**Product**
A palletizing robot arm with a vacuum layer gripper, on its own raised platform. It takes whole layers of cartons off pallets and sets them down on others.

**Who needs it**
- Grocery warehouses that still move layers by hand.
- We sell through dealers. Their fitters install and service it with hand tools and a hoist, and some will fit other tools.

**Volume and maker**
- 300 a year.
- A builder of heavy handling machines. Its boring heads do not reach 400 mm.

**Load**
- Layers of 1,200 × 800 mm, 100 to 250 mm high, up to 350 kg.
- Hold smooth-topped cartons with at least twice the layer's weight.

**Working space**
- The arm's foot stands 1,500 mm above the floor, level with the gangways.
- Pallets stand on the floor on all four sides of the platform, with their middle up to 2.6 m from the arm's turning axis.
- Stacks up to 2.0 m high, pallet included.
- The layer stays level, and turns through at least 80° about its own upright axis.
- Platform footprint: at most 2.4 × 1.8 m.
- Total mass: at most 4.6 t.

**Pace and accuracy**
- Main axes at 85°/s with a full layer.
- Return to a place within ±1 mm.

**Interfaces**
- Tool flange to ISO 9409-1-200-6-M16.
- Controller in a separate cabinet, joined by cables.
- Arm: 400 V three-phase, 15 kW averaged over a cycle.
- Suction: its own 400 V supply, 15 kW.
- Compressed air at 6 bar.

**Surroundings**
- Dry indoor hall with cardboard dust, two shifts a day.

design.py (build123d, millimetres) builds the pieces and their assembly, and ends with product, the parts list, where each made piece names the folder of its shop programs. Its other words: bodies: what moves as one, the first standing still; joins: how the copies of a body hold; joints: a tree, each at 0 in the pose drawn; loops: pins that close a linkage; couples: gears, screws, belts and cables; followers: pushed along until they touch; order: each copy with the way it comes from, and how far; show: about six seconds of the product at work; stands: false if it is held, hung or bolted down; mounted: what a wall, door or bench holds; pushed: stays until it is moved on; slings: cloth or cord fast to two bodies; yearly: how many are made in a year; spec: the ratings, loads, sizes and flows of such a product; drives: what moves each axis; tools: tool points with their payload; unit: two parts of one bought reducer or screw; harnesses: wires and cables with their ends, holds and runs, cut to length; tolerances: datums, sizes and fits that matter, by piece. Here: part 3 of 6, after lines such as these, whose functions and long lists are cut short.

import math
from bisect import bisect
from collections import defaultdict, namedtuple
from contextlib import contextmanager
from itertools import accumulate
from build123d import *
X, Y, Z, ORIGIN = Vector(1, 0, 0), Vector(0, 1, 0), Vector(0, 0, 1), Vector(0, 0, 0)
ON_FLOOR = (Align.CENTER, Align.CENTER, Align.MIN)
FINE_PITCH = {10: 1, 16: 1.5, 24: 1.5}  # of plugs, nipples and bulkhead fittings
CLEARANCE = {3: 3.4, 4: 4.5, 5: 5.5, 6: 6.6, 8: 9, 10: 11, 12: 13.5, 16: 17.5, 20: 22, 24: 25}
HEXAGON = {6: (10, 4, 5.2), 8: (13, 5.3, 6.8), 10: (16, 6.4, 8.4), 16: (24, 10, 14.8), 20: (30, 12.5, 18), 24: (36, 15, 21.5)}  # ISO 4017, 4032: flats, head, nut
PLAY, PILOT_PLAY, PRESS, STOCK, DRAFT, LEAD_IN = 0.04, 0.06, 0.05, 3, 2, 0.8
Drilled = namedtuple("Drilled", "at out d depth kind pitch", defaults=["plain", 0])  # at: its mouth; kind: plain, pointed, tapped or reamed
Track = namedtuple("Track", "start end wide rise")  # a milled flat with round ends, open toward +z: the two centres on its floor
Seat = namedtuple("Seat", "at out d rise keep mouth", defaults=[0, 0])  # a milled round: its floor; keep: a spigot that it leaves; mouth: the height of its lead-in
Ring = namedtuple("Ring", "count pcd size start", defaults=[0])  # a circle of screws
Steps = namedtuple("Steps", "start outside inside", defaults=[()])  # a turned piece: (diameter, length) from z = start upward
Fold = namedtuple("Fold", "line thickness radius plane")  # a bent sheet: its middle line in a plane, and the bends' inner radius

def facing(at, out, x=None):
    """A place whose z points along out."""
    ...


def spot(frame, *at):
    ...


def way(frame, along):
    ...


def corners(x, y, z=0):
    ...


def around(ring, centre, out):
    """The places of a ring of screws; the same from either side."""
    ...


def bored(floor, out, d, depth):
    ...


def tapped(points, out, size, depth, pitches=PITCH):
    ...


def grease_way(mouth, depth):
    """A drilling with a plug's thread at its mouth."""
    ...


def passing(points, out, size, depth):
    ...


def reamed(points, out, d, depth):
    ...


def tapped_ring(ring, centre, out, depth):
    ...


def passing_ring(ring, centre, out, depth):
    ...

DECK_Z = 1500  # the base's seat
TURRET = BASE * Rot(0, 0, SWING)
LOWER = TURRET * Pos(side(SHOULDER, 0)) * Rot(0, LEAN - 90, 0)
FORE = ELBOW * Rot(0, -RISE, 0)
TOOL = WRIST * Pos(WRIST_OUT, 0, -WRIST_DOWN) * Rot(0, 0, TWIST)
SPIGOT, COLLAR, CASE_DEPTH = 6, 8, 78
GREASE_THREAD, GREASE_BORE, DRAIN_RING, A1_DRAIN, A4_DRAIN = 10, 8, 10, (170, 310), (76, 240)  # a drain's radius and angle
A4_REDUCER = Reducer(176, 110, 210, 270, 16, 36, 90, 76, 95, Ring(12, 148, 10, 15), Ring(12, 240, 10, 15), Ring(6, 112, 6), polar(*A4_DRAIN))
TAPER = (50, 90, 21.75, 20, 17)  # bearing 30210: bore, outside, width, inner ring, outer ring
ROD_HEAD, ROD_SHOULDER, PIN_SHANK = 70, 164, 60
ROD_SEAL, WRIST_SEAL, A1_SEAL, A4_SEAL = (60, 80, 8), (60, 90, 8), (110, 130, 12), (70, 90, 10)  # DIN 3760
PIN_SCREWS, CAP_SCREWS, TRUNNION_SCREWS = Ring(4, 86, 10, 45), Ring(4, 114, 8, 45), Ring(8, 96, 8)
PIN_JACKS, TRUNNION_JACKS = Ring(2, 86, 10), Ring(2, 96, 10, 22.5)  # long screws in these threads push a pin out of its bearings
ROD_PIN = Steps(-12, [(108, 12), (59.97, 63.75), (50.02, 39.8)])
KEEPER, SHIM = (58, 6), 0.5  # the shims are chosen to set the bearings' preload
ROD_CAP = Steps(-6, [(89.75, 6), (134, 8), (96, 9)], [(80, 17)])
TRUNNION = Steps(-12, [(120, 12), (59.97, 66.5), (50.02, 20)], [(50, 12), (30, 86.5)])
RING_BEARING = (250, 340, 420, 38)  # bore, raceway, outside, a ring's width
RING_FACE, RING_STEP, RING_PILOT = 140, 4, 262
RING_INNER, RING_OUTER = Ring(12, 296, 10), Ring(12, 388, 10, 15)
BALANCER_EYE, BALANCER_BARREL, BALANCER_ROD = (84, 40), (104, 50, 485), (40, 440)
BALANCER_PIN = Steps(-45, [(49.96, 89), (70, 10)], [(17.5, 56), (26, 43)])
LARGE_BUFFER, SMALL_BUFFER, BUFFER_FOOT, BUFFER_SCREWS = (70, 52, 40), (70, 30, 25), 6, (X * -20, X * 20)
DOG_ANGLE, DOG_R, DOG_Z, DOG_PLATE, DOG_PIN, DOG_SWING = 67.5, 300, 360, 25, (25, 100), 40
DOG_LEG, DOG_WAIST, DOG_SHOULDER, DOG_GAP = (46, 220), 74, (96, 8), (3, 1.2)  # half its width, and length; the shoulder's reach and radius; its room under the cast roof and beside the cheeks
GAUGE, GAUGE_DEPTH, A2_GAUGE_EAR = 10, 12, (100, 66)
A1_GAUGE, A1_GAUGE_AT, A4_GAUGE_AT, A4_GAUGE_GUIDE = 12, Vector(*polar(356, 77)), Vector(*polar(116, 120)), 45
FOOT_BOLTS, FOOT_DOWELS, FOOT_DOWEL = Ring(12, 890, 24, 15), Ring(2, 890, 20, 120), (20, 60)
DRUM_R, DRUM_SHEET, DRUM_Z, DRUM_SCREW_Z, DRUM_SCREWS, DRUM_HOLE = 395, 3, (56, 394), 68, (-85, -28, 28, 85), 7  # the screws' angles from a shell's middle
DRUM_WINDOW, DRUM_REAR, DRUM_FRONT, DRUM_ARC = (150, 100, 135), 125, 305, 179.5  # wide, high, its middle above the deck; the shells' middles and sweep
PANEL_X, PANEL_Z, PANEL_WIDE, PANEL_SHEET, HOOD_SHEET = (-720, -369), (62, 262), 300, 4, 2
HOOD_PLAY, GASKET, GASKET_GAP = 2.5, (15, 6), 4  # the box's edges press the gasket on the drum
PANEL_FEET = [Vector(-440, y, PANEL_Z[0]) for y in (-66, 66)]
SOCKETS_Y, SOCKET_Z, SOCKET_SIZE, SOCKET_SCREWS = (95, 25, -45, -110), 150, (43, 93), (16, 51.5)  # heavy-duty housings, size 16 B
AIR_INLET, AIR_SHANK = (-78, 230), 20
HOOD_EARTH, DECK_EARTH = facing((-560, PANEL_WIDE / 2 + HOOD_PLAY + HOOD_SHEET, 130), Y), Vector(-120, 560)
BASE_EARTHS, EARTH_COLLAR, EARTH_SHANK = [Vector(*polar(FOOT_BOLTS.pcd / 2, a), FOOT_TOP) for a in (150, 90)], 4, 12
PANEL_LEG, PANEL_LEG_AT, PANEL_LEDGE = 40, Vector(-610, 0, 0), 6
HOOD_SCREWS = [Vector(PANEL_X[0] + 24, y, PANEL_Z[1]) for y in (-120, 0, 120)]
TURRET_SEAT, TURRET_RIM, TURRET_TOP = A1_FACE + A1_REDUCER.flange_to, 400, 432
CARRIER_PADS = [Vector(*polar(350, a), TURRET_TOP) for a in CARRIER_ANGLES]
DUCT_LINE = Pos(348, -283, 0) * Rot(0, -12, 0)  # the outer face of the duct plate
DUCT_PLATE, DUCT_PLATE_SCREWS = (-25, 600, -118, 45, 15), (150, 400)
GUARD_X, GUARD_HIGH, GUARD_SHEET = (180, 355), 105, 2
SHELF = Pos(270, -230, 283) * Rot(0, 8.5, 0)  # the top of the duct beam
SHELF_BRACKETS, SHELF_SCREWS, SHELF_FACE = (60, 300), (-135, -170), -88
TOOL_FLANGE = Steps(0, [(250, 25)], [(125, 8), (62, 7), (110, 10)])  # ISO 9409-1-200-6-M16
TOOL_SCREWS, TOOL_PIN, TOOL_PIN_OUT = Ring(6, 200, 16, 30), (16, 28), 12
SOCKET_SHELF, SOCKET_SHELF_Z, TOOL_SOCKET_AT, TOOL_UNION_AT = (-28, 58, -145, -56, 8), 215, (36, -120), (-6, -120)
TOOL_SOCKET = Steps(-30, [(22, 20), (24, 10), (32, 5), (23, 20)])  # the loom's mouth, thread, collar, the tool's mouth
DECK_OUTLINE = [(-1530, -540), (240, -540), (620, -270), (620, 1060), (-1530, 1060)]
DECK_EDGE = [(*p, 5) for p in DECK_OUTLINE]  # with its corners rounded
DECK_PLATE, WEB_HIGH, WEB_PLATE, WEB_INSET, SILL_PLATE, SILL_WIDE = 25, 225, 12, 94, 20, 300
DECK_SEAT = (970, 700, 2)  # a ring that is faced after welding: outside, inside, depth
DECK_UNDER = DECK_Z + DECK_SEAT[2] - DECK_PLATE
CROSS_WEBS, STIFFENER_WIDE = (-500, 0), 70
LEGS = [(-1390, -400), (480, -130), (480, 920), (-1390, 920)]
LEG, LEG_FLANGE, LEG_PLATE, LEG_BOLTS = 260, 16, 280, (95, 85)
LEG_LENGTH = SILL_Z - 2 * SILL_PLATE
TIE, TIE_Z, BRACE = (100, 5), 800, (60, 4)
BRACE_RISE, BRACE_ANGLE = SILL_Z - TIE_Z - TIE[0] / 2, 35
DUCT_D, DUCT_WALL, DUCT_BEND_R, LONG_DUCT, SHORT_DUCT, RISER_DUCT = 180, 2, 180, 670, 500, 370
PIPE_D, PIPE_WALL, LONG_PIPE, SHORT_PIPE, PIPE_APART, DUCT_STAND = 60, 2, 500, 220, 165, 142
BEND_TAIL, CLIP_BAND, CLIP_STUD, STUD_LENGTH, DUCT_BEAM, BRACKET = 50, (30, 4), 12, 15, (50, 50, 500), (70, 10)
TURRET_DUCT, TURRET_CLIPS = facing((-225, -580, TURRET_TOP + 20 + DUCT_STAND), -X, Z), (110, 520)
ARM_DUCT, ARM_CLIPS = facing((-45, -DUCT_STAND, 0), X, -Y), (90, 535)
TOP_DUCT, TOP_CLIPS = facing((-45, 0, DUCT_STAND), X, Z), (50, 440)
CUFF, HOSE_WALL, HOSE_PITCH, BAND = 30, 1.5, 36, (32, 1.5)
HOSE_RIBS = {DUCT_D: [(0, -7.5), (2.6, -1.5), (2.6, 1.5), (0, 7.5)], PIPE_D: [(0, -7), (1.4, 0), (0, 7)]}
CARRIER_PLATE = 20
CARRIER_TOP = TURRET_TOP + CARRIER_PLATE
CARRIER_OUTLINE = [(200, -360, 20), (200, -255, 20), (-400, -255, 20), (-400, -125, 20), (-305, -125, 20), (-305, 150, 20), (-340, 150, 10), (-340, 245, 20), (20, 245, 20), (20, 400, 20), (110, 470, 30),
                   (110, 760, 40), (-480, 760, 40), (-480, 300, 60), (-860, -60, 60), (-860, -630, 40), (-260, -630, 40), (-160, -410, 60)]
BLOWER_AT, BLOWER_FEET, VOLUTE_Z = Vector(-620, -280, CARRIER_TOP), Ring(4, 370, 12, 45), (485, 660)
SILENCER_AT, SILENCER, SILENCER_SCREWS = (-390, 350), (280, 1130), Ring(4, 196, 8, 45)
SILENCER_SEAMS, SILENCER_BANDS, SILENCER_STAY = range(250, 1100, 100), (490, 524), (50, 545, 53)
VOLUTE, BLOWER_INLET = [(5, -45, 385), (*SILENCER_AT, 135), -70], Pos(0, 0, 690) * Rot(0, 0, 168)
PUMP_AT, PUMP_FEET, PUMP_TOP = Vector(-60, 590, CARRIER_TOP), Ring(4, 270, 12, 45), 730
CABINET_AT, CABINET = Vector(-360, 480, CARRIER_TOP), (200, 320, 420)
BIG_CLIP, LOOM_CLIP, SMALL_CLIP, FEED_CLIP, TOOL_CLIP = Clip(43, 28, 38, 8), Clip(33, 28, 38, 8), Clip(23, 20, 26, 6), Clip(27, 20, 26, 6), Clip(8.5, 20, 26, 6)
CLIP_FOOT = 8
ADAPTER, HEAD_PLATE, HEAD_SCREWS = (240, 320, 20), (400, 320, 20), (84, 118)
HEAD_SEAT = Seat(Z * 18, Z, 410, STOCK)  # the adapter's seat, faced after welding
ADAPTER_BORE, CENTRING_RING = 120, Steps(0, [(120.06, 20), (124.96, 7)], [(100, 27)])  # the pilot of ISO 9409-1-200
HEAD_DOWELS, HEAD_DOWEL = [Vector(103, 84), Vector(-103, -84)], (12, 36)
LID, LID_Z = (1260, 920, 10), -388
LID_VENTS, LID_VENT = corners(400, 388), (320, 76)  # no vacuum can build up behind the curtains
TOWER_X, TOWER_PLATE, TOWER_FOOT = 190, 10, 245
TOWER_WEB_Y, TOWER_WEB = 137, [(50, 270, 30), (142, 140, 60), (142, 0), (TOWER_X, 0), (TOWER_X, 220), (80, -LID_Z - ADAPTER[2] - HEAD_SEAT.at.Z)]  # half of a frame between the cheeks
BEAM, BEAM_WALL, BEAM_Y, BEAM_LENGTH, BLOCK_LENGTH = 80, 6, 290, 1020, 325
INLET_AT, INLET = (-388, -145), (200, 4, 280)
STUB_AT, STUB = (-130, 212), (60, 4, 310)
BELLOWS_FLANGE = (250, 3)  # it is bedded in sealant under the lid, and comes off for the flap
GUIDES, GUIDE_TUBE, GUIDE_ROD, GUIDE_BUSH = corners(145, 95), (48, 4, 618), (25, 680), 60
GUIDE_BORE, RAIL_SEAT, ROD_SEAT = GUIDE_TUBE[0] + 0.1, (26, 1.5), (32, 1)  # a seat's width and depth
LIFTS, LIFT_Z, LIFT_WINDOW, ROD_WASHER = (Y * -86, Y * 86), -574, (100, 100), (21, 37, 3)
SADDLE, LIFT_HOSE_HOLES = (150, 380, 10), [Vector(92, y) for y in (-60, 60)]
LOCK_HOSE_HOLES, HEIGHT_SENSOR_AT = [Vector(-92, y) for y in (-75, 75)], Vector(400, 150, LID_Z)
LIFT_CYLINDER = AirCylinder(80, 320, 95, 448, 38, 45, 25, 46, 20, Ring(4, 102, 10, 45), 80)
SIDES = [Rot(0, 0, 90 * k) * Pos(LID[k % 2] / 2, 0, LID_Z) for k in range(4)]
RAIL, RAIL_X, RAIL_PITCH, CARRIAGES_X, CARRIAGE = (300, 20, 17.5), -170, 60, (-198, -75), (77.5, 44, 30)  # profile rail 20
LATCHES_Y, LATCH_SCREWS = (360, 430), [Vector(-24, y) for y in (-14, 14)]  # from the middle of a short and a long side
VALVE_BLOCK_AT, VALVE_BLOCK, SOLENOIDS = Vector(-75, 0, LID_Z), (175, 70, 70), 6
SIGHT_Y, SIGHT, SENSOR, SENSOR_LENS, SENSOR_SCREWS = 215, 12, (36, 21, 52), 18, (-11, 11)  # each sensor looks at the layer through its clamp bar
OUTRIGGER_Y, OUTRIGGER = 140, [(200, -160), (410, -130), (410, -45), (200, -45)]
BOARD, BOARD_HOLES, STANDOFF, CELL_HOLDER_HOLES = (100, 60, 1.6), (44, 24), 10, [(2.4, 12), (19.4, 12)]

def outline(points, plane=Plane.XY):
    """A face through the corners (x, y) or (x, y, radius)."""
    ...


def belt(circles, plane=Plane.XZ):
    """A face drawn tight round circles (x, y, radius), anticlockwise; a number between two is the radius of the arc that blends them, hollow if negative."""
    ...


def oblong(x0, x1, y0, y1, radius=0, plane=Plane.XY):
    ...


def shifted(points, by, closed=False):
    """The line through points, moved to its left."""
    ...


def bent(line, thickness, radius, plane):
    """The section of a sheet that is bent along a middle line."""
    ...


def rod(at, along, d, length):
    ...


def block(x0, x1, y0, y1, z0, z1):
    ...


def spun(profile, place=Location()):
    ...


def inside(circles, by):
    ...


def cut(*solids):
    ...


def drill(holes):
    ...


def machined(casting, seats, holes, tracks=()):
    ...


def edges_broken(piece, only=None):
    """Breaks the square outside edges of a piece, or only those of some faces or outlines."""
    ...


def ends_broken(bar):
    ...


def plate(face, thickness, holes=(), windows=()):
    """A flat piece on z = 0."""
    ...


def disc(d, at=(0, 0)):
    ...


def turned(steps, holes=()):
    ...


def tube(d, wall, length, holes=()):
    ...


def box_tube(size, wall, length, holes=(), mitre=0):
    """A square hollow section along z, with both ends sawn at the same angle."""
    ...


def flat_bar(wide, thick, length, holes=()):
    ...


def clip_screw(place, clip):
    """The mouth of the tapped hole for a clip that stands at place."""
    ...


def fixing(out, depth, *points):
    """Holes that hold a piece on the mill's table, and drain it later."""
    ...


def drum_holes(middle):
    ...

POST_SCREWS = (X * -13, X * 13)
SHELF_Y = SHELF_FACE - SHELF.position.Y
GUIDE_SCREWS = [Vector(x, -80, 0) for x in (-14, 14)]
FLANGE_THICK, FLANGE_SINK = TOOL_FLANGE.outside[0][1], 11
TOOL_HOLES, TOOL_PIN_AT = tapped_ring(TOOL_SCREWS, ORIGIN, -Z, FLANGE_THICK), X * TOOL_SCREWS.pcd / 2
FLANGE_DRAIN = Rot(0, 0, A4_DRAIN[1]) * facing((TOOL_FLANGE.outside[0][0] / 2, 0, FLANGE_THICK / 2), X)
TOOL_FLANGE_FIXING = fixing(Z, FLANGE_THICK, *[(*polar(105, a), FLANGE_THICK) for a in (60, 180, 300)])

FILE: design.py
TOOL_FLANGE_HOLES = [*TOOL_FLANGE_FIXING, *TOOL_HOLES, *passing_ring(A4_REDUCER.output, ORIGIN, -Z, FLANGE_THICK), *reamed([A4_GAUGE_AT + Z * FLANGE_THICK], Z, GAUGE, FLANGE_THICK),
                     *grease_way(FLANGE_DRAIN, TOOL_FLANGE.outside[0][0] / 2 - A4_DRAIN[0] + 5), Drilled(Vector(*A4_REDUCER.drain, FLANGE_THICK), Z, GREASE_BORE - 1, FLANGE_THICK / 2, "pointed")]
TOOL_FLANGE_SEATS = [Seat(p, -Z, 18, FLANGE_SINK) for p in around(A4_REDUCER.output, Z * FLANGE_SINK, Z)]
TOOL_FLANGE_SEATS.append(Seat(TOOL_PIN_AT + Z * (TOOL_PIN[1] - TOOL_PIN_OUT), -Z, TOOL_PIN[0], TOOL_PIN[1] - TOOL_PIN_OUT))  # blind, as in the adapter: the dowel is shut in


def make_tool_flange():
    return machined(turned(TOOL_FLANGE), TOOL_FLANGE_SEATS, TOOL_FLANGE_HOLES)


# ================================================================ Pivots and balancer
TAPER_RACE, TAPER_LEAN, TAPER_APEX, TAPER_ROLLERS = 16, 14.1, -128, 20  # the outer raceway's and the rollers' angles, and where their cones meet


def taper_radius(angle, z):
    return (z - TAPER_APEX) * math.tan(math.radians(angle))


def make_taper_bearing_outer_ring():
    with BuildPart() as ring:
        Cylinder(TAPER[1] / 2, TAPER[4], align=ON_FLOOR)
        chamfer(ring.edges().filter_by(GeomType.CIRCLE), 1)
        Cone(taper_radius(TAPER_RACE, 0) + 0.04, taper_radius(TAPER_RACE, TAPER[4]) + 0.04, TAPER[4], align=ON_FLOOR, mode=Mode.SUBTRACT)
    return ring.part


def make_taper_bearing_inner_ring():
    bore, _, wide, own, _ = TAPER
    low, high, track = 4.3, 18, 2 * TAPER_LEAN - TAPER_RACE
    small, large, slim = taper_radius(track, low) + 0.1, taper_radius(track, high) + 0.1, math.tan(math.radians(TAPER_RACE - TAPER_LEAN))
    with BuildPart() as ring:
        revolve(outline([(bore / 2, wide - own), (small + 1, wide - own), (small + 1, low), (small, low), (large, high), (large + 3, high), (large + 3, wide), (bore / 2, wide)], Plane.XZ), Axis.Z)
        with PolarLocations(0, TAPER_ROLLERS), Locations(Pos(0, 0, TAPER_APEX) * Rot(0, TAPER_LEAN, 0) * Pos(0, 0, 137)):
            Cone(137 * slim, 148 * slim, 11, align=ON_FLOOR)
    return ring.part


def shaft_seal(bore, outside, wide):
    a, b = bore / 2, outside / 2
    with BuildPart() as seal:
        revolve(outline([(a + 1, 0), (b, 0), (b, wide), (b - 2, wide), (b - 2, 2), (a + 3, 2), (a + 3, wide - 1), (a, wide - 1), (a, wide - 3), (a + 1, 3)], Plane.XZ), Axis.Z)
    return seal.part


def make_rod_seal():
    return shaft_seal(*ROD_SEAL)


def make_wrist_seal():
    return shaft_seal(*WRIST_SEAL)


def make_a1_seal():
    return shaft_seal(*A1_SEAL)


def make_a4_seal():
    return shaft_seal(*A4_SEAL)


PIN_TIP = ROD_PIN.start + sum(length for _, length in ROD_PIN.outside)
PIN_TIP_HOLE = tapped([Z * PIN_TIP], Z, 16, 28)
ROD_PIN_HOLES = [*passing_ring(PIN_SCREWS, Z * ROD_PIN.start, -Z, -ROD_PIN.start), *tapped_ring(PIN_JACKS, Z * ROD_PIN.start, -Z, -ROD_PIN.start), *PIN_TIP_HOLE]
ROD_CAP_HOLES = passing_ring(CAP_SCREWS, ORIGIN, -Z, ROD_CAP.outside[1][1])
WRIST_TRUNNION_HOLES = [*passing_ring(TRUNNION_SCREWS, Z * TRUNNION.start, -Z, -TRUNNION.start), *tapped_ring(TRUNNION_JACKS, Z * TRUNNION.start, -Z, -TRUNNION.start)]


def make_rod_pin():
    return turned(ROD_PIN, ROD_PIN_HOLES)


def make_keeper_plate():
    return plate(disc(KEEPER[0]), KEEPER[1], windows=[disc(CLEARANCE[16])])


def make_rod_cap():
    return turned(ROD_CAP, ROD_CAP_HOLES)


def make_wrist_trunnion():
    return turned(TRUNNION, WRIST_TRUNNION_HOLES)


def make_cap_shim():
    return plate(disc(ROD_CAP.outside[1][0]), SHIM, passing_ring(CAP_SCREWS, ORIGIN, -Z, SHIM), [disc(TAPER[1] + 0.5)])


def make_trunnion_shim():
    holes = [*passing_ring(TRUNNION_SCREWS, ORIGIN, -Z, SHIM), *passing_ring(TRUNNION_JACKS._replace(count=8), ORIGIN, -Z, SHIM)]  # it fits either face up
    return plate(disc(TRUNNION.outside[0][0]), SHIM, holes, [disc(PIN_SHANK + 0.5)])


def make_trunnion_plug():
    return turned(Steps(0, [(TRUNNION.inside[0][0], 8)], [(45, 6)]))


RING_OUTER_HOLES = tapped_ring(RING_OUTER, Z * (RING_STEP + RING_BEARING[3]), Z, 22)


def make_elbow_bearing_inner_ring():
    bore, race, _, wide = RING_BEARING
    with BuildPart() as ring:
        revolve(outline([(bore / 2, -SPIGOT), (RING_PILOT / 2 - 1, -SPIGOT), ((RING_PILOT - PILOT_PLAY) / 2, 1 - SPIGOT), ((RING_PILOT - PILOT_PLAY) / 2, 0), (race / 2 - 9, 0), (race / 2 - 9, 11), (race / 2, 20), (race / 2 - 9, 29),
                         (race / 2 - 9, wide), (bore / 2, wide)], Plane.XZ), Axis.Z)
        with Locations(*around(RING_INNER, Z * wide, Z)):
            CounterBoreHole(CLEARANCE[RING_INNER.size] / 2, 9, 11)
    return ring.part


def make_elbow_bearing_outer_ring():
    race, outside, top = RING_BEARING[1] / 2 + 0.06, (RING_BEARING[2] - PILOT_PLAY) / 2, RING_STEP + RING_BEARING[3]
    with BuildPart() as ring:
        revolve(outline([(race - 9, RING_STEP), (outside, RING_STEP), (outside, top - 1), (outside - 1, top), (race - 9, top), (race - 9, 29), (race, 20), (race - 9, 11)], Plane.XZ), Axis.Z)
        drill(RING_OUTER_HOLES)
    return ring.part


def balancer_eye(neck):
    d, wide = BALANCER_EYE
    add([rod(-Y * wide / 2, Y, d, wide), rod(ORIGIN, X * neck, wide - 2, abs(neck))])
    cut(rod(-Y * wide, Y, 50, 2 * wide))


def make_balancer_cylinder():
    d, start, length = BALANCER_BARREL
    with BuildPart() as case:
        balancer_eye(start)
        add(rod(X * start, X, d, length))
        for x in (start + 70, start + 190):  # gas accumulators
            add(spun([(0, 0), (16, 0), (16, 62), (50, 62, 34), (50, 165, 40), (0, 165)], Pos(x, 0, 0)))
        cut(rod(X * (start + 12), X, d - 20, length - 34), rod(X * (start + 12), X, BALANCER_ROD[0] + 0.1, length))
    return case.part


def make_balancer_rod():
    d, length = BALANCER_ROD
    with BuildPart() as piston:
        balancer_eye(-60)
        add([rod(-X * length, X, d, length - 48), rod(-X * length, X, BALANCER_BARREL[0] - 20.1, 30)])
    return piston.part


def make_balancer_pin():
    return turned(BALANCER_PIN)


def buffer(size):
    """A polyurethane block on a steel foot, with its screws sunk deep."""
    with BuildPart() as stop:
        Box(*size, align=ON_FLOOR)
        fillet(stop.edges().filter_by(Axis.Z), 4)
        with Locations(*[p + Z * size[2] for p in BUFFER_SCREWS]):
            CounterBoreHole(CLEARANCE[8] / 2, 7, size[2] - BUFFER_FOOT)
    return stop.part


def make_a1_buffer():
    return buffer(SMALL_BUFFER)


def make_a2_buffer():
    return buffer(LARGE_BUFFER)


def make_a3_buffer():
    return buffer(SMALL_BUFFER)


def make_level_buffer():
    return buffer(LARGE_BUFFER)


def make_stop_dog():
    (half, length), (reach, tip), roof, swing = DOG_LEG, DOG_SHOULDER, TURRET_RIM - DOG_Z, math.radians(DOG_SWING)
    drop = (reach * math.sin(swing) + tip - roof) / math.cos(swing)  # swung aside, the shoulder meets the roof
    leg = [(half, -length, 8), (half, -DOG_WAIST, 30), (reach, -drop - tip), (reach, -drop)]
    with BuildPart() as dog:
        extrude(belt([(reach, -drop, tip), (0, 0, roof - DOG_GAP[0]), (-reach, -drop, tip)], Plane.XY), DOG_PLATE, dir=Z)
        extrude(outline(leg + [(-x, *more) for x, *more in leg[::-1]]), DOG_PLATE, dir=Z)
        cut(rod(ORIGIN, Z, DOG_PIN[0] + 0.3, DOG_PLATE))
    return dog.part


def make_grease_nipple():
    """DIN 71412 A."""
    with BuildPart() as nipple:
        with BuildSketch():
            RegularPolygon(6.5, 6, major_radius=False)
        extrude(amount=4)
        revolve(outline([(0, -7), (5, -7), (5, 2), (2.4, 4), (2.4, 8), (3.3, 10), (2, 13), (0, 13)], Plane.XZ), Axis.Z)
    return nipple.part


def screw_plug():
    """DIN 908. One is taken out while greasing, so that the seals stay in."""
    with BuildPart() as plug:
        add([rod(ORIGIN, Z, 14, 3), rod(ORIGIN, -Z, 10, 8)])
        with BuildSketch(Plane.XY.offset(3)):
            RegularPolygon(2.5, 6, major_radius=False)
        extrude(amount=-5, mode=Mode.SUBTRACT)
    return plug.part


def make_vent_plug():
    return screw_plug()


def make_drain_plug():
    return screw_plug()


# ================================================================ Base cover and connector box
def drum_shell(middle, window=None):
    with BuildPart() as shell:
        revolve(Rot(0, 0, middle - DRUM_ARC / 2) * oblong(DRUM_R - DRUM_SHEET, DRUM_R, *DRUM_Z, plane=Plane.XZ), Axis.Z, DRUM_ARC)
        if window:
            wide, high, z = window
            half = math.degrees(wide / 2 / DRUM_R)
            cut(Rot(0, 0, 180 - half) * Solid.revolve(oblong(DRUM_R - 9, DRUM_R + 9, z - high / 2, z + high / 2, plane=Plane.XZ), 2 * half, Axis.Z))
        drill([Drilled(h.at + h.out * 5, h.out, DRUM_HOLE, 10) for h in drum_holes(middle)])
    return edges_broken(shell.part)


def make_base_drum():
    return drum_shell(DRUM_REAR, DRUM_WINDOW)


def make_drum_front():
    return drum_shell(DRUM_FRONT)


SOCKET_PLACES = [facing((PANEL_X[0], y, SOCKET_Z), -X, Y) for y in SOCKETS_Y]
SOCKET_HOLES = tapped([spot(p, corner) for p in SOCKET_PLACES for corner in corners(*SOCKET_SCREWS)], -X, 4, PANEL_SHEET)
HOOD_HOLES = tapped(HOOD_SCREWS, Z, 4, PANEL_SHEET)
BATTERY_BOARD = Pos(-590, 110, PANEL_Z[0] + PANEL_SHEET)
PANEL_CLIP = Pos(-500, 0, PANEL_Z[0] + PANEL_SHEET)
CONNECTOR_PANEL_HOLES = [*SOCKET_HOLES, *HOOD_HOLES, *tapped([spot(BATTERY_BOARD, p) for p in corners(*BOARD_HOLES)], Z, 3, PANEL_SHEET)]
PANEL_LEG_HIGH = PANEL_Z[0] - DECK_SEAT[2]
PANEL_LEG_HOLES = tapped([Z * PANEL_LEG_HIGH], Z, 8, 16)
PANEL_FOLD = Fold(shifted([(PANEL_X[1], PANEL_Z[0]), (PANEL_X[0], PANEL_Z[0]), (PANEL_X[0], PANEL_Z[1]), (PANEL_X[0] + 38, PANEL_Z[1])], -PANEL_SHEET / 2), PANEL_SHEET, PANEL_SHEET, Plane.XZ)
HOOD_FOLD = Fold(shifted([(k * (PANEL_WIDE / 2 + HOOD_PLAY), z) for k in (-1, 1) for z in (PANEL_Z[0] + PANEL_SHEET, PANEL_Z[1])[::-k]], HOOD_SHEET / 2), HOOD_SHEET, HOOD_SHEET, Plane.YZ.offset(PANEL_X[0]))
GUIDE_FOLD = Fold([(-90, 4), (-52, 4), (-52, 255), (-74, 296)], 8, 16, Plane.YZ)
POST_FOLD = Fold([(22, 4), (-42, 4), (-42, 240), (-98, 305), (-98, 360)], 8, 10, Plane.YZ)
GUIDE_FOOT_HOLES, POST_FOOT_HOLES = passing(GUIDE_SCREWS, -Z, 6, GUIDE_FOLD.thickness), passing(POST_SCREWS, -Z, 6, POST_FOLD.thickness)


def drum_notch():
    """What the drum and the squeezed gasket take from the box's floor and roof."""
    return rod(ORIGIN, Z, 2 * (DRUM_R + GASKET_GAP), DRUM_Z[1]) & block(-2 * DRUM_R, 0, 2 - PANEL_WIDE / 2, PANEL_WIDE / 2 - 2, 0, DRUM_Z[1])


def make_box_gasket():
    wide, thick = GASKET
    low, high, half = PANEL_Z[0] + PANEL_SHEET / 2, PANEL_Z[1] + HOOD_SHEET / 2, math.atan2(PANEL_WIDE / 2 + HOOD_PLAY, -PANEL_X[1])
    with BuildPart() as gasket:
        for grow, mode in ((wide / 2, Mode.ADD), (-wide / 2, Mode.SUBTRACT)):
            angle = math.degrees(half + grow / DRUM_R)
            revolve(Rot(0, 0, 180 - angle) * oblong(DRUM_R, DRUM_R + thick, low - grow, high + grow, plane=Plane.XZ), Axis.Z, 2 * angle, mode=mode)
    return gasket.part

def panel_blank():
    t = PANEL_SHEET
    with BuildPart() as panel:
        extrude(bent(*PANEL_FOLD), PANEL_WIDE / 2, both=True)
        half = PANEL_WIDE / 2 + PANEL_LEDGE
        add(block(PANEL_X[0] + 3 * t, PANEL_X[1], -half, half, PANEL_Z[0], PANEL_Z[0] + t))  # the hood stands on these ledges
        half = PANEL_WIDE / 2 + HOOD_PLAY - 0.3
        add(block(PANEL_X[0], PANEL_X[0] + t, -half, half, PANEL_Z[0] + 3 * t, PANEL_Z[1] - 3 * t))
        cut(drum_notch())
        for place in SOCKET_PLACES:
            extrude(oblong(-17.5, 17.5, -41, 41, 3, Plane(place)), t, dir=X, mode=Mode.SUBTRACT)
        drill([*CONNECTOR_PANEL_HOLES, *passing([*PANEL_FEET, PANEL_LEG_AT + Z * PANEL_Z[0]], -Z, 8, t),
               *passing([clip_screw(PANEL_CLIP, LOOM_CLIP)], Z, 8, t), *passing([(PANEL_X[0], *AIR_INLET)], -X, 16, t)])
    return panel.part


def make_connector_panel():
    return edges_broken(panel_blank())


def hood_blank():
    with BuildPart() as hood:
        extrude(bent(*HOOD_FOLD), PANEL_X[1] - PANEL_X[0], dir=X)
        cut(drum_notch())
        drill(passing(HOOD_SCREWS, -Z, 4, HOOD_SHEET))
    return hood.part


def make_connector_hood():
    return edges_broken(hood_blank())


def panel_socket():
    with BuildPart() as socket:
        with BuildSketch():
            RectangleRounded(SOCKET_SIZE[0], 2 * SOCKET_SCREWS[1] + 10, 5)
            with Locations(*corners(*SOCKET_SCREWS)):
                Circle(CLEARANCE[4] / 2, mode=Mode.SUBTRACT)
        extrude(amount=4)
        with BuildSketch():
            RectangleRounded(*SOCKET_SIZE, 5)
        extrude(amount=28)
        add(block(-15, 15, -35, 35, -8, 0))
    return socket.part


def make_panel_socket():
    return panel_socket()


def make_motor_socket():
    return panel_socket()


def make_mains_socket():
    return panel_socket()


def make_panel_leg():
    return plate(disc(PANEL_LEG), PANEL_LEG_HIGH, PANEL_LEG_HOLES)


def earth_terminal(shank=0):
    with BuildPart() as stud:
        add([rod(ORIGIN, Z, 14, EARTH_COLLAR), rod(ORIGIN, Z, 6, 14)])
        with BuildSketch(Plane.XY.offset(EARTH_COLLAR + 1.5)):
            RegularPolygon(HEXAGON[6][0] / 2, 6, major_radius=False)
        extrude(amount=HEXAGON[6][2])
        if shank:
            add(rod(ORIGIN, -Z, 8, shank))
    return stud.part


def make_earth_stud():
    return earth_terminal()


def make_earth_bolt():
    return earth_terminal(EARTH_SHANK)


def make_air_inlet():
    return turned(Steps(-AIR_SHANK, [(16, AIR_SHANK), (26, 6), (18, 16)], [(5, AIR_SHANK + 22)]))


def board(*holes):
    return plate(oblong(-BOARD[0] / 2, BOARD[0] / 2, -BOARD[1] / 2, BOARD[1] / 2), BOARD[2], windows=[disc(3.2, p) for p in (*corners(*BOARD_HOLES), *holes)])


def make_battery_board():
    return board(*CELL_HOLDER_HOLES)


def make_gripper_board():
    return board()


def make_board_standoff():
    with BuildPart() as standoff:
        with BuildSketch():
            RegularPolygon(2.75, 6, major_radius=False)
        extrude(amount=STANDOFF)
        add(rod(ORIGIN, -Z, 3, 4))
        cut(rod(Z * STANDOFF, -Z, 3, 7))
    return standoff.part


def cable_clip(c):
    with BuildPart() as clip:
        extrude(belt([(0, c.height, c.bore / 2 + 5), (-c.bore / 3, 2, 2), (c.bore / 3, 2, 2)], Plane.YZ), 12, both=True)
        add(block(-12, 12, 0, c.offset + c.screw + 2, 0, CLIP_FOOT))
        cut(rod((-12, 0, c.height), X, c.bore, 24), rod((0, c.offset, 0), Z, CLEARANCE[c.screw], CLIP_FOOT))
    return clip.part


def make_conduit_clip():
    return cable_clip(BIG_CLIP)


def make_loom_clip():
    return cable_clip(LOOM_CLIP)


def make_cable_clip():
    return cable_clip(SMALL_CLIP)


def make_feed_clip():
    return cable_clip(FEED_CLIP)


def make_tool_cable_clip():
    return cable_clip(TOOL_CLIP)


def make_hose_guide():
    """It keeps the tool's cable and hose, which twist along A4, off the wrist's rim."""
    with BuildPart() as guide:
        extrude(bent(*GUIDE_FOLD), 28, both=True)
        drill(GUIDE_FOOT_HOLES)
    return guide.part


SOCKET_SHELF_HOLES = [*tapped([TOOL_SOCKET_AT], -Z, TOOL_SOCKET.outside[1][0], SOCKET_SHELF[4], FINE_PITCH), *tapped([TOOL_UNION_AT], -Z, 16, SOCKET_SHELF[4], FINE_PITCH)]


def make_socket_shelf():
    """The gripper's lead and air hose are unplugged here."""
    return plate(oblong(*SOCKET_SHELF[:4], 5), SOCKET_SHELF[4], SOCKET_SHELF_HOLES)


def make_tool_socket():
    return turned(TOOL_SOCKET)


def post_blank():
    """It holds the loom above the hollow of A1."""
    with BuildPart() as post:
        extrude(bent(*POST_FOLD), 22, both=True)
        drill(POST_FOOT_HOLES)
    return post.part


def make_cable_post():
    return edges_broken(post_blank())


# ================================================================ Platform
WEB_LINE = [Vector(*p) for p in shifted(DECK_OUTLINE, WEB_INSET, True)]
WEB_RUNS = [(a, (b - a).normalized(), math.floor((b - a).length + 0.01)) for a, b in zip(WEB_LINE, [*WEB_LINE[1:], WEB_LINE[0]])]
DECK_FACE = DECK_Z - DECK_UNDER
DECK_SEATS = [Seat(Z * DECK_FACE, Z, DECK_SEAT[0], DECK_SEAT[2] + 1, DECK_SEAT[1]), Seat(DECK_EARTH + Z * DECK_FACE, Z, 36, DECK_SEAT[2] + 1)]
DECK_EARTH_HOLE = tapped([DECK_SEATS[1].at], Z, 8, 16)
DECK_HOLES = tapped_ring(FOOT_BOLTS, Z * DECK_FACE, Z, DECK_FACE)
DECK_DOWEL_HOLES = reamed(around(FOOT_DOWELS, Z * DECK_FACE, Z), Z, FOOT_DOWEL[0], DECK_FACE)
DECK_FIXING = fixing(Z, DECK_PLATE, *around(Ring(8, 600, 6), Z * DECK_PLATE, Z))
LEG_BOLT_PLACES = [Vector(*leg) + p for leg in LEGS for p in corners(*LEG_BOLTS)]
TIE_LENGTHS = (LEGS[3][1] - LEGS[0][1] - LEG, LEGS[2][1] - LEGS[1][1] - LEG, LEGS[2][0] - LEGS[3][0] - WEB_PLATE)
BRACE_LENGTH = BRACE_RISE / math.cos(math.radians(BRACE_ANGLE))


def deck_blank():
    return plate(outline(DECK_EDGE), DECK_PLATE)


def make_deck():
    return machined(edges_broken(deck_blank()), DECK_SEATS, DECK_HOLES + DECK_DOWEL_HOLES + DECK_EARTH_HOLE + DECK_FIXING)


def sill_blank():
    return plate(outline(DECK_EDGE), SILL_PLATE, passing(LEG_BOLT_PLACES, -Z, 20, SILL_PLATE), [outline([(*p, 40) for p in shifted(DECK_OUTLINE, SILL_WIDE, True)])])


def make_sill():
    return edges_broken(sill_blank())


def make_front_web():
    return ends_broken(flat_bar(WEB_HIGH, WEB_PLATE, WEB_RUNS[0][2]))


def make_corner_web():
    return ends_broken(flat_bar(WEB_HIGH, WEB_PLATE, WEB_RUNS[1][2]))


def make_side_web():
    return ends_broken(flat_bar(WEB_HIGH, WEB_PLATE, WEB_RUNS[2][2]))


def make_back_web():
    return ends_broken(flat_bar(WEB_HIGH, WEB_PLATE, WEB_RUNS[3][2]))


def make_cross_web():
    return ends_broken(flat_bar(WEB_HIGH, WEB_PLATE, WEB_RUNS[4][2]))


def make_stiffener():
    return flat_bar(STIFFENER_WIDE, WEB_PLATE, WEB_HIGH)


def make_leg_flange():
    return flat_bar(LEG, LEG_FLANGE, LEG_LENGTH)


def make_leg_web():
    return flat_bar(WEB_PLATE, LEG - 2 * LEG_FLANGE, LEG_LENGTH)


def make_leg_plate():
    return plate(oblong(-LEG_PLATE / 2, LEG_PLATE / 2, -LEG_PLATE / 2, LEG_PLATE / 2, 5), SILL_PLATE, passing(corners(*LEG_BOLTS), -Z, 20, SILL_PLATE))


def make_left_tie():
    return box_tube(*TIE, TIE_LENGTHS[0])


def make_right_tie():
    return box_tube(*TIE, TIE_LENGTHS[1])


def make_back_tie():
    return box_tube(*TIE, TIE_LENGTHS[2])


def make_brace():
    return box_tube(*BRACE, BRACE_LENGTH, mitre=BRACE_ANGLE)


# ================================================================ Suction line
CARRIER_CLIP = facing((70, -306, CARRIER_TOP), Z, -X)
BLOWER_HOLES, PUMP_HOLES = tapped_ring(BLOWER_FEET, BLOWER_AT, Z, CARRIER_PLATE), tapped_ring(PUMP_FEET, PUMP_AT, Z, CARRIER_PLATE)
CABINET_FEET = corners(CABINET[0] / 2 - 20, CABINET[1] / 2 + 14)
CABINET_HOLES = tapped([CABINET_AT + p for p in CABINET_FEET], Z, 8, CARRIER_PLATE)
BLOWER_CARRIER_HOLES = [*BLOWER_HOLES, *PUMP_HOLES, *CABINET_HOLES, *tapped([clip_screw(CARRIER_CLIP, BIG_CLIP)], Z, 8, CARRIER_PLATE),
                        *tapped([spot(TURRET_DUCT, -DUCT_STAND, 0, z) for z in TURRET_CLIPS], Z, CLIP_STUD, CARRIER_PLATE)]


def blower_carrier_blank():
    return plate(outline(CARRIER_OUTLINE, Plane.XY.offset(TURRET_TOP)), CARRIER_PLATE, [*BLOWER_CARRIER_HOLES, *passing(CARRIER_PADS, -Z, 16, CARRIER_PLATE)])


def make_blower_carrier():
    return edges_broken(blower_carrier_blank())


def bend_end(angle, radius=DUCT_BEND_R, tail=BEND_TAIL):
    """The mouth of a bend that starts along z and turns toward x."""
    return Pos(radius, 0, 0) * Rot(0, angle, 0) * Pos(-radius, 0, tail)


def duct_bend(angle, d=DUCT_D, radius=DUCT_BEND_R):
    wall = Face(Wire.make_circle(d / 2), [Wire.make_circle(d / 2 - DUCT_WALL)])
    with BuildPart() as bend:
        revolve(wall, Axis(X * radius, Y), angle)
        end = bend_end(angle, radius, 0)
        extrude(end * wall, BEND_TAIL, dir=way(end, Z))
    return bend.part


def upright_motor(feet, d, high):
    """A finned motor on a round foot, with its terminal box."""
    with BuildPart() as motor:
        Cylinder(feet.pcd / 2 + 18, 12, align=ON_FLOOR)
        Cylinder(d / 2 - 14, high, align=ON_FLOOR)
        Cylinder(d / 2, 90, align=ON_FLOOR)
        with Locations((0, 0, 100)), PolarLocations(d / 2 - 10, 24):
            Box(20, 6, high - 130, align=ON_FLOOR)
        extrude(oblong(-65, 65, high - 200, high - 50, 14, Plane.XZ), d / 2 + 55, dir=-Y)
        drill(passing_ring(feet, ORIGIN, -Z, 12))
    return motor.part


OUTLET_HOLES = tapped_ring(SILENCER_SCREWS, (*SILENCER_AT, VOLUTE_Z[1]), Z, 8)


def make_blower():
    with BuildPart() as blower:
        extrude(belt(VOLUTE, Plane.XY.offset(VOLUTE_Z[0])), VOLUTE_Z[1] - VOLUTE_Z[0], dir=Z)
        fillet(blower.edges().filter_by(Plane.XY), 18)
        add([upright_motor(BLOWER_FEET, 320, VOLUTE_Z[0]), rod(Z * VOLUTE_Z[1], Z, DUCT_D, BLOWER_INLET.position.Z - VOLUTE_Z[1]), BLOWER_INLET * duct_bend(45)])
        extrude(belt(inside(VOLUTE, 12), Plane.XY.offset(VOLUTE_Z[0] + 8)), VOLUTE_Z[1] - VOLUTE_Z[0] - 16, dir=Z, mode=Mode.SUBTRACT)
        cut(rod(BLOWER_INLET.position, -Z, DUCT_D - 2 * DUCT_WALL, 60), rod((*SILENCER_AT, VOLUTE_Z[1]), -Z, 150, 20))
        drill(OUTLET_HOLES)
    return blower.part


def make_blower_silencer():
    (d, high), (wide, tall, angle) = SILENCER, SILENCER_STAY
    inner, half = d / 2 + 8, wide / 2
    shell = turned(Steps(0, [(226, 8), (160, 170), (d, high - 208), (200, 30)], [(150, high)]))
    with BuildPart() as silencer:
        add(shell)
        for heights, proud, width in ((SILENCER_SEAMS, 2, 6), (SILENCER_BANDS, 5, 18)):
            for z in heights:
                revolve(oblong(d / 2 - 1, d / 2 + proud, z - width / 2, z + width / 2, plane=Plane.XZ), Axis.Z)
        add([Rot(0, 0, angle) * block(x0, x1, -half, half, z0, z1) for x0, x1, z0, z1 in ((108, inner, 0, 8), (inner, inner + wide, 0, tall), (d / 2 - 6, inner, *SILENCER_BANDS))])
        drill(passing_ring(SILENCER_SCREWS, ORIGIN, -Z, 8))
    return silencer.part


PUMP_BEND = Pos(0, 0, PUMP_TOP - 80) * Rot(0, 0, 180)


def make_vacuum_pump():
    with BuildPart() as pump:
        add(upright_motor(PUMP_FEET, 220, 330))
        revolve(outline([(0, 330), (165, 330, 45), (165, 450, 45), (70, 450), (70, 560, 10), (PIPE_D / 2, 560), (PIPE_D / 2, PUMP_TOP - 80), (0, PUMP_TOP - 80)], Plane.XZ), Axis.Z)
        add(PUMP_BEND * duct_bend(90, PIPE_D, 80))
    return pump.part


def make_motor_starter():
    deep, wide, high = CABINET
    with BuildPart() as starter:
        Box(deep, wide, high, align=ON_FLOOR)
        fillet(starter.edges().filter_by(Axis.Z), 6)
        Box(deep, wide + 52, 4, align=ON_FLOOR)
        add(block(-deep / 2 - 12, 0, 12 - wide / 2, wide / 2 - 12, 16, high - 12))
        drill(passing(CABINET_FEET, -Z, 8, 4))
    return starter.part


def make_long_duct():
    return tube(DUCT_D, DUCT_WALL, LONG_DUCT)


def make_short_duct():
    return tube(DUCT_D, DUCT_WALL, SHORT_DUCT)


def make_riser_duct():
    return tube(DUCT_D, DUCT_WALL, RISER_DUCT)


def make_inlet_spigot():
    return tube(DUCT_D, DUCT_WALL, BEND_TAIL)


def make_long_pipe():
    return tube(PIPE_D, PIPE_WALL, LONG_PIPE)


def make_short_pipe():
    return tube(PIPE_D, PIPE_WALL, SHORT_PIPE)


def make_half_bend():
    return duct_bend(45)


def make_quarter_bend():
    return duct_bend(90)


CLIP_BOSS = DUCT_D / 2 + 26


def pipe_clip(d, stand, boss=0):
    wide, thick = CLIP_BAND
    with BuildPart() as clip:
        Cylinder(d / 2 + thick, wide)
        Box(14, d + 56, wide)
        with GridLocations(1, d + 34, 1, 2):
            Cylinder(7, 30, rotation=(0, 90, 0))  # its clamping screws
        add([rod(ORIGIN, -X, 24, stand), rod(ORIGIN, -X, CLIP_STUD, stand + STUD_LENGTH)])
        if boss:
            add(rod(ORIGIN, X, 24, boss))
            cut(rod(X * boss, -X, CLIP_STUD, STUD_LENGTH + 2))
        Cylinder(d / 2, wide, mode=Mode.SUBTRACT)
    return clip.part


def make_duct_clip():
    return pipe_clip(DUCT_D, DUCT_STAND, CLIP_BOSS)


def make_pipe_clip():
    return pipe_clip(PIPE_D, PIPE_APART - CLIP_BOSS)


def hose_clip(d):
    """A stepped band: one half grips the hose's cuff, the other the duct."""
    with BuildPart() as clip:
        Cylinder(d / 2 + HOSE_WALL + BAND[1], BAND[0])
        with Locations((d / 2 + HOSE_WALL + 7, 0, 0)):
            Box(13, 24, 13)
        Cylinder(d / 2, BAND[0], mode=Mode.SUBTRACT)
        Cylinder(d / 2 + HOSE_WALL, BAND[0], align=ON_FLOOR, mode=Mode.SUBTRACT)
    return clip.part


def make_large_hose_clip():
    return hose_clip(DUCT_D)


def make_small_hose_clip():
    return hose_clip(PIPE_D)


ARM_CONDUIT_CLIPS = [facing((x, 0, -62), -Y, -X) for x in (0, 570)]
GUARD_HOLES = tapped([(GUARD_X[0] + 25, 0, -22), (GUARD_X[1] - 25, 0, -22)], -Y, 6, DUCT_PLATE[4])
GUARD_FOLD = Fold([(-GUARD_SHEET / 2, -10), (-GUARD_SHEET / 2, DUCT_PLATE[2]), (-GUARD_HIGH, DUCT_PLATE[2])], GUARD_SHEET, 4, Plane.YZ.offset(GUARD_X[0]))
DUCT_PLATE_HOLES = [*GUARD_HOLES, *tapped([spot(ARM_DUCT, -DUCT_STAND, 0, z) for z in ARM_CLIPS], -Y, CLIP_STUD, DUCT_PLATE[4]),
                    *tapped([clip_screw(p, BIG_CLIP) for p in ARM_CONDUIT_CLIPS], -Y, 8, DUCT_PLATE[4])]


def duct_plate_blank():
    with BuildPart() as piece:
        extrude(oblong(*DUCT_PLATE[:4], 12, Plane.XZ), DUCT_PLATE[4], dir=Y)
        extrude(oblong(70, 500, -140, -45, 20, Plane.XZ), DUCT_PLATE[4], dir=Y, mode=Mode.SUBTRACT)
        drill([*DUCT_PLATE_HOLES, *passing([X * x for x in DUCT_PLATE_SCREWS], -Y, 12, DUCT_PLATE[4])])
    return piece.part


def make_duct_plate():
    return edges_broken(duct_plate_blank())


def make_conduit_guard():
    with BuildPart() as guard:
        extrude(bent(*GUARD_FOLD), GUARD_X[1] - GUARD_X[0], dir=X)
        drill(passing([h.at for h in GUARD_HOLES], Y, 6, GUARD_SHEET))
    return guard.part


DUCT_BRACKET_HOLES = tapped([-Z * DUCT_BEAM[0]], Z, 10, BRACKET[1])
BRACKET_FOLD = Fold(shifted([(-30, -DUCT_BEAM[0]), (SHELF_Y, -DUCT_BEAM[0]), (SHELF_Y, SHELF_SCREWS[1] - 16)], -BRACKET[1] / 2), BRACKET[1], 12, Plane.YZ)
BRACKET_CLIP = facing((0, -2, -DUCT_BEAM[0] - BRACKET[1]), -Z, -X)
BRACKET_CLIP_HOLE = tapped([clip_screw(BRACKET_CLIP, BIG_CLIP)], -Z, 8, BRACKET[1])
BEAM_START = TOP_DUCT.position.X
DUCT_BEAM_HOLES = [*tapped([(DUCT_BEAM[0] / 2, 0, z) for z in TOP_CLIPS], X, CLIP_STUD, STUD_LENGTH + 2),
                   *passing([(DUCT_BEAM[0] / 2, 0, x - BEAM_START) for x in SHELF_BRACKETS], X, 10, DUCT_BEAM[0])]


def make_duct_bracket():
    wide, t = BRACKET
    with BuildPart() as bracket:
        extrude(bent(*BRACKET_FOLD), wide / 2, both=True)
        drill([*DUCT_BRACKET_HOLES, *BRACKET_CLIP_HOLE, *passing([(0, SHELF_Y, z) for z in SHELF_SCREWS], Y, 10, t)])
    return bracket.part


def make_duct_beam():
    return flat_bar(*DUCT_BEAM, DUCT_BEAM_HOLES)


# The ducts in the product's frame, from the blower to the gripper.
LOW_DUCT, MID_DUCT, HIGH_DUCT = TURRET * TURRET_DUCT, LOWER * DUCT_LINE * ARM_DUCT, FORE * SHELF * TOP_DUCT
BACKWARD = Rot(180, 0, 0)
LOW_BEND = LOW_DUCT * Pos(0, 0, LONG_DUCT) * Rot(0, 0, 90)
RISER_BEND = LOW_BEND * bend_end(90) * Rot(0, 0, -90)
RISER = RISER_BEND * bend_end(90)
REAR_BEND, FRONT_BEND = HIGH_DUCT * BACKWARD * Rot(0, 0, -125), HIGH_DUCT * Pos(0, 0, SHORT_DUCT) * Rot(0, 0, 108)
LOW_PIPE, MID_PIPE = (duct * Pos(PIPE_APART, 0, clips[1] - SHORT_PIPE / 2) for duct, clips in ((LOW_DUCT, TURRET_CLIPS), (MID_DUCT, ARM_CLIPS)))
HIGH_PIPE = HIGH_DUCT * Pos(PIPE_APART, 0, TOP_CLIPS[1] - 170)
INLET_TOP = TOOL * Pos(*INLET_AT, LID_Z + INLET[2] + INLET[1])
Mouth = namedtuple("Mouth", "place copy body")
Hose = namedtuple("Hose", "d start end leads toward")  # leads: how stiffly it leaves each mouth; toward: points in the turret's frame that it bows to
HOSES = {
    "Blower hose": Hose(DUCT_D, Mouth(TURRET * Pos(BLOWER_AT) * BLOWER_INLET * bend_end(45), "Blower-1", "turret"), Mouth(RISER * Pos(0, 0, RISER_DUCT), "Riser duct-1", "turret"), (270, 180), []),
    "Shoulder hose": Hose(DUCT_D, Mouth(LOW_DUCT * BACKWARD, "Long duct-1", "turret"), Mouth(MID_DUCT * BACKWARD, "Long duct-2", "lower arm"), (190, 460), [(100, -560, 510)]),
    "Elbow hose": Hose(DUCT_D, Mouth(MID_DUCT * Pos(0, 0, LONG_DUCT), "Long duct-2", "lower arm"), Mouth(REAR_BEND * bend_end(45), "Half bend-1", "forearm"), (180, 240), [(360, -630, 1990)]),
    "Gripper hose": Hose(DUCT_D, Mouth(FRONT_BEND * bend_end(45), "Half bend-2", "forearm"), Mouth(INLET_TOP * Pos(0, 0, BEND_TAIL), "Inlet spigot-1", "gripper"), (210, 220), [(1980, -280, 2130), (1700, -530, 1820)]),
    "Pump hose": Hose(PIPE_D, Mouth(TURRET * Pos(PUMP_AT) * PUMP_BEND * bend_end(90, 80), "Vacuum pump-1", "turret"), Mouth(LOW_PIPE * Pos(0, 0, SHORT_PIPE), "Short pipe-1", "turret"),
                      (670, 360), [(-250, -500, 260), (-1120, 150, 1250)]),
    "Thin shoulder hose": Hose(PIPE_D, Mouth(LOW_PIPE * BACKWARD, "Short pipe-1", "turret"), Mouth(MID_PIPE * BACKWARD, "Short pipe-2", "lower arm"),
                               (440, 440), [(-300, -950, 780), (730, -480, 320)]),
    "Thin elbow hose": Hose(PIPE_D, Mouth(MID_PIPE * Pos(0, 0, SHORT_PIPE), "Short pipe-2", "lower arm"), Mouth(HIGH_PIPE * BACKWARD, "Long pipe-1", "forearm"),
                            (240, 230), [(270, -960, 2040), (620, -350, 2690)]),
    "Thin gripper hose": Hose(PIPE_D, Mouth(HIGH_PIPE * Pos(0, 0, LONG_PIPE), "Long pipe-1", "forearm"), Mouth(TOOL * Pos(*STUB_AT, LID_Z - LID[2] - BEND_TAIL + STUB[2]), "Feed stub-1", "gripper"),
                              (170, 310), [(2090, -100, 2200), (1720, 860, 2530)]),
}


def hose_line(h):
    """Points at even steps along the hose from cuff to cuff, about its first mouth."""
    own = h.start.place.inverse()
    end = own * h.end.place
    path = Edge.make_bezier(ORIGIN, Z * h.leads[0], *(spot(own * TURRET, p) for p in h.toward), spot(end, Z * h.leads[1]), end.position)
    count = round(path.length / HOSE_PITCH)
    return [-Z * CUFF, *(path @ (k / count) for k in range(count + 1)), spot(end, -Z * CUFF)]


def hose(name):
    """One rib to each turn of its wire, mitred to the next."""
    h, line, across, skins = HOSES[name], hose_line(HOSES[name]), X, []
    ways = [(b - a).normalized() for a, b in zip(line, line[1:])]
    mitres = [Plane(p, z_dir=a + b) for p, a, b in zip(line, [ways[0], *ways], [*ways, ways[-1]])]
    for k, along in enumerate(ways):
        across, pitch = across - along * across.dot(along), (line[k + 1] - line[k]).length
        rib = [(r, pitch / 2 + z) for r, z in HOSE_RIBS[h.d]] if 0 < k < len(ways) - 1 else []
        wall = [(h.d / 2, pitch * 2), (h.d / 2, -pitch), *[(h.d / 2 + HOSE_WALL + r, z) for r, z in ((0, -pitch), *rib, (0, pitch * 2))]]
        turn = spun(wall, Location(Plane(line[k], across, along)))
        turn = turn.split(mitres[k], Keep.TOP).split(mitres[k + 1], Keep.BOTTOM)
        ends = turn.faces().filter_by(GeomType.PLANE).sort_by(Axis(line[k], along))
        skins += [f for f in turn.faces() if f not in ends] + ends[:k == 0] + ends[1:] * (k == len(ways) - 1)
    with BuildPart() as piece:
        add(Solid(Shell(skins)), clean=False)
    return piece.part


def make_blower_hose():
    return hose("Blower hose")


def make_shoulder_hose():
    return hose("Shoulder hose")


def make_elbow_hose():
    return hose("Elbow hose")


def make_gripper_hose():
    return hose("Gripper hose")


def make_pump_hose():
    return hose("Pump hose")


def make_thin_shoulder_hose():
    return hose("Thin shoulder hose")


def make_thin_elbow_hose():
    return hose("Thin elbow hose")


def make_thin_gripper_hose():
    return hose("Thin gripper hose")


# ================================================================ Gripper
def centred(size, radius=0, at=(0, 0)):
    x, y, *_ = at
    return oblong(x - size[0] / 2, x + size[0] / 2, y - size[1] / 2, y + size[1] / 2, radius)


HEAD_Z, LID_UNDER = -ADAPTER[2] - HEAD_SEAT.at.Z, LID_Z - LID[2]
ADAPTER_SCREW_HOLES, ADAPTER_FIXING = tapped(corners(*HEAD_SCREWS), -Z, 16, ADAPTER[2]), passing_ring(TOOL_SCREWS, Z * ADAPTER[2], Z, ADAPTER[2])
ADAPTER_SEATS = [Seat(TOOL_PIN_AT + Z * (ADAPTER[2] - TOOL_PIN_OUT - 0.5), Z, TOOL_PIN[0] + PLAY, TOOL_PIN_OUT + 0.5), bored(ORIGIN, Z, ADAPTER_BORE, ADAPTER[2])]
HEAD_DOWEL_HOLES = reamed(HEAD_DOWELS, -Z, HEAD_DOWEL[0], ADAPTER[2])
RAIL_SCREWS = [X * RAIL_PITCH * k for k in range(-2, 3)]
RAIL_PLACES = [Pos(0, 0, -LID_UNDER) * s * Pos(RAIL_X, 0, -RAIL_SEAT[1]) for s in SIDES]  # on the lid
RAIL_TRACKS = [Track(spot(place, -X * RAIL[0] / 2), spot(place, X * RAIL[0] / 2), *RAIL_SEAT) for place in RAIL_PLACES]
RAIL_HOLES = tapped([spot(place, p) for place in RAIL_PLACES for p in RAIL_SCREWS], Z, 5, LID[2] - RAIL_SEAT[1])
HEIGHT_SENSOR = facing(HEIGHT_SENSOR_AT, -X, -Y)  # it lies on the lid, and looks down through it at the plate
HEIGHT_SENSOR_HOLES = tapped([spot(HEIGHT_SENSOR, X * x) - Z * LID_UNDER for x in SENSOR_SCREWS], Z, 4, LID[2])
VALVE_BLOCK_FEET = corners(VALVE_BLOCK[0] / 2 + 8, VALVE_BLOCK[1] / 2 - 10)
VALVE_BLOCK_HOLES = tapped([VALVE_BLOCK_AT + p - Z * LID_UNDER for p in VALVE_BLOCK_FEET], Z, 5, LID[2])
BELLOWS_SCREWS = around(Ring(8, BELLOWS_FLANGE[0] - 4, 6, 22.5), ORIGIN, Z)
BELLOWS_FLANGE_HOLES = tapped([p + INLET_AT for p in BELLOWS_SCREWS], -Z, 6, LID[2])
LATCH_PLACES = [s * Pos(0, hand * LATCHES_Y[k % 2], 0) for k, s in enumerate(SIDES) for hand in (-1, 1)]
LATCH_HOLES = tapped([spot(place, p) - Z * LID_UNDER for place in LATCH_PLACES for p in LATCH_SCREWS], Z, 5, LID[2])
HOOD_LID_HOLES = [*RAIL_HOLES, *LATCH_HOLES, *VALVE_BLOCK_HOLES, *BELLOWS_FLANGE_HOLES, *HEIGHT_SENSOR_HOLES]
LID_SEATS, HEAD_SEATS = ([bored(p, Z, GUIDE_BORE, thick) for p in GUIDES] for thick in (LID[2], HEAD_SEAT.at.Z))
HEAD_CLIP = facing((-112, -152, 0), -Z, -Y)
HEAD_PLATE_HOLES = [*tapped([clip_screw(HEAD_CLIP, TOOL_CLIP)], -Z, 6, HEAD_PLATE[2]), *HEAD_DOWEL_HOLES, *passing(corners(*HEAD_SCREWS), -Z, 16, HEAD_PLATE[2])]
SADDLE_FOLD = Fold([(k * (SADDLE[1] - SADDLE[2]) / 2, z) for k in (-1, 1) for z in (LID_UNDER, LIFT_Z - SADDLE[2] / 2)[::-k]], SADDLE[2], 16, Plane.YZ)


def adapter_blank():
    return plate(centred(ADAPTER, 25), ADAPTER[2], [*ADAPTER_SCREW_HOLES, *HEAD_DOWEL_HOLES, *ADAPTER_FIXING], [disc(ADAPTER_BORE - STOCK)])


def make_adapter_plate():
    return machined(adapter_blank(), ADAPTER_SEATS, [])


def make_centring_ring():
    return turned(CENTRING_RING)


def head_blank():
    return plate(centred(HEAD_PLATE, 4), HEAD_PLATE[2], windows=[disc(236), *[centred(LIFT_WINDOW, 8, p) for p in LIFTS], *[disc(GUIDE_TUBE[0] - STOCK, p) for p in GUIDES]])


def make_head_plate():
    piece = machined(head_blank(), [HEAD_SEAT, *HEAD_SEATS], HEAD_PLATE_HOLES)
    sides = [piece.faces().sort_by(axis)[k] for axis in (Axis.X, Axis.Y) for k in (0, -1)]
    ledge = piece.edges().filter_by(GeomType.CIRCLE).group_by(SortBy.RADIUS)[-1]
    return edges_broken(piece, ledge + sides)


def tower_cheek_blank():
    high, top = HEAD_Z - LID_Z, HEAD_PLATE[1] / 2 - 6
    window = outline([(-150, 50, 25), (150, 50, 25), (85, high - 60, 25), (-85, high - 60, 25)])
    return plate(outline([(-TOWER_FOOT, 0), (TOWER_FOOT, 0), (top, high), (-top, high)]), TOWER_PLATE, windows=[window])


def make_tower_cheek():
    return edges_broken(tower_cheek_blank())


def tower_web_blank():
    return plate(outline(TOWER_WEB + [(-x, *more) for x, *more in TOWER_WEB[::-1]]), TOWER_PLATE)


def make_tower_web():
    return edges_broken(tower_web_blank())


def make_cylinder_saddle():
    with BuildPart() as saddle:
        extrude(bent(*SADDLE_FOLD), SADDLE[0] / 2, both=True)
        for p in LIFTS:
            drill([Drilled(p + Z * LIFT_Z, Z, LIFT_CYLINDER.collar + 0.3, SADDLE[2]), *passing_ring(LIFT_CYLINDER.mount, p + Z * LIFT_Z, Z, SADDLE[2])])
    return saddle.part


def make_outrigger():
    return plate(outline(OUTRIGGER), TOWER_PLATE, windows=[outline([(240, -135, 5), (390, -114, 5), (390, -72, 5)]), outline([(220, -120, 5), (350, -63, 5), (220, -63, 5)])])


def lid_blank():
    return plate(centred(LID, 2), LID[2],
                 windows=[centred([INLET[0] - 2 * INLET[1]] * 2, INLET[1], INLET_AT), disc(STUB[0] + 0.3, STUB_AT), *[disc(GUIDE_TUBE[0] - STOCK, p) for p in GUIDES], disc(SIGHT, spot(HEIGHT_SENSOR, -Z * SENSOR_LENS)),
                          *[centred(LIFT_WINDOW, 8, p) for p in LIFTS], *[disc(30, p) for p in LIFT_HOSE_HOLES + LOCK_HOSE_HOLES], *[centred(LID_VENT, 30, p) for p in LID_VENTS]])

def make_hood_lid():
    return machined(edges_broken(lid_blank()), LID_SEATS, HOOD_LID_HOLES, RAIL_TRACKS)


def beam_section():
    """The outside and the hollow of the extrusion: two grooves a side."""
    h = BEAM / 2
    edge = [(h, 3 - h), *[p for y in (-20, 20) for p in ((h, y - 4), (h - 2, y - 3), (h - 2, y + 3), (h, y + 4))], (h, h - 3)]
    hollow = [(h - BEAM_WALL, 8 - h), (h - BEAM_WALL, h - 8)]
    return [[(x * c - y * s, x * s + y * c) for c, s in ((1, 0), (0, 1), (-1, 0), (0, -1)) for x, y in line] for line in (edge, hollow)]


BEAM_BLOCK_HOLES = passing([(BEAM / 2, 0, z) for z in (25, BLOCK_LENGTH - 25)], X, 10, BEAM_WALL)
BEAM_CLIPS = [facing((BEAM / 2, SMALL_CLIP.offset, 900), X, Z), facing((BEAM / 2, -8, 150), X, Y)]
BEAM_SCREWS = [h.at + Z * z for h in BEAM_BLOCK_HOLES for z in (0, BEAM_LENGTH - BLOCK_LENGTH)]  # their heads pass the top wall
HOOD_BEAM_HOLES = [*passing(BEAM_SCREWS, X, 16, BEAM_WALL), *passing([p - X * BEAM for p in BEAM_SCREWS], -X, 10, BEAM_WALL),
                   *tapped([clip_screw(p, SMALL_CLIP) for p in BEAM_CLIPS], X, 6, BEAM_WALL)]


def make_hood_beam():
    outside, hollow = beam_section()
    return edges_broken(plate(outline(outside), BEAM_LENGTH, HOOD_BEAM_HOLES, [outline(hollow)]))


def make_beam_block():
    outside, hollow = beam_section()
    return edges_broken(plate(outline(outside), BLOCK_LENGTH, BEAM_BLOCK_HOLES, [outline(hollow)]))
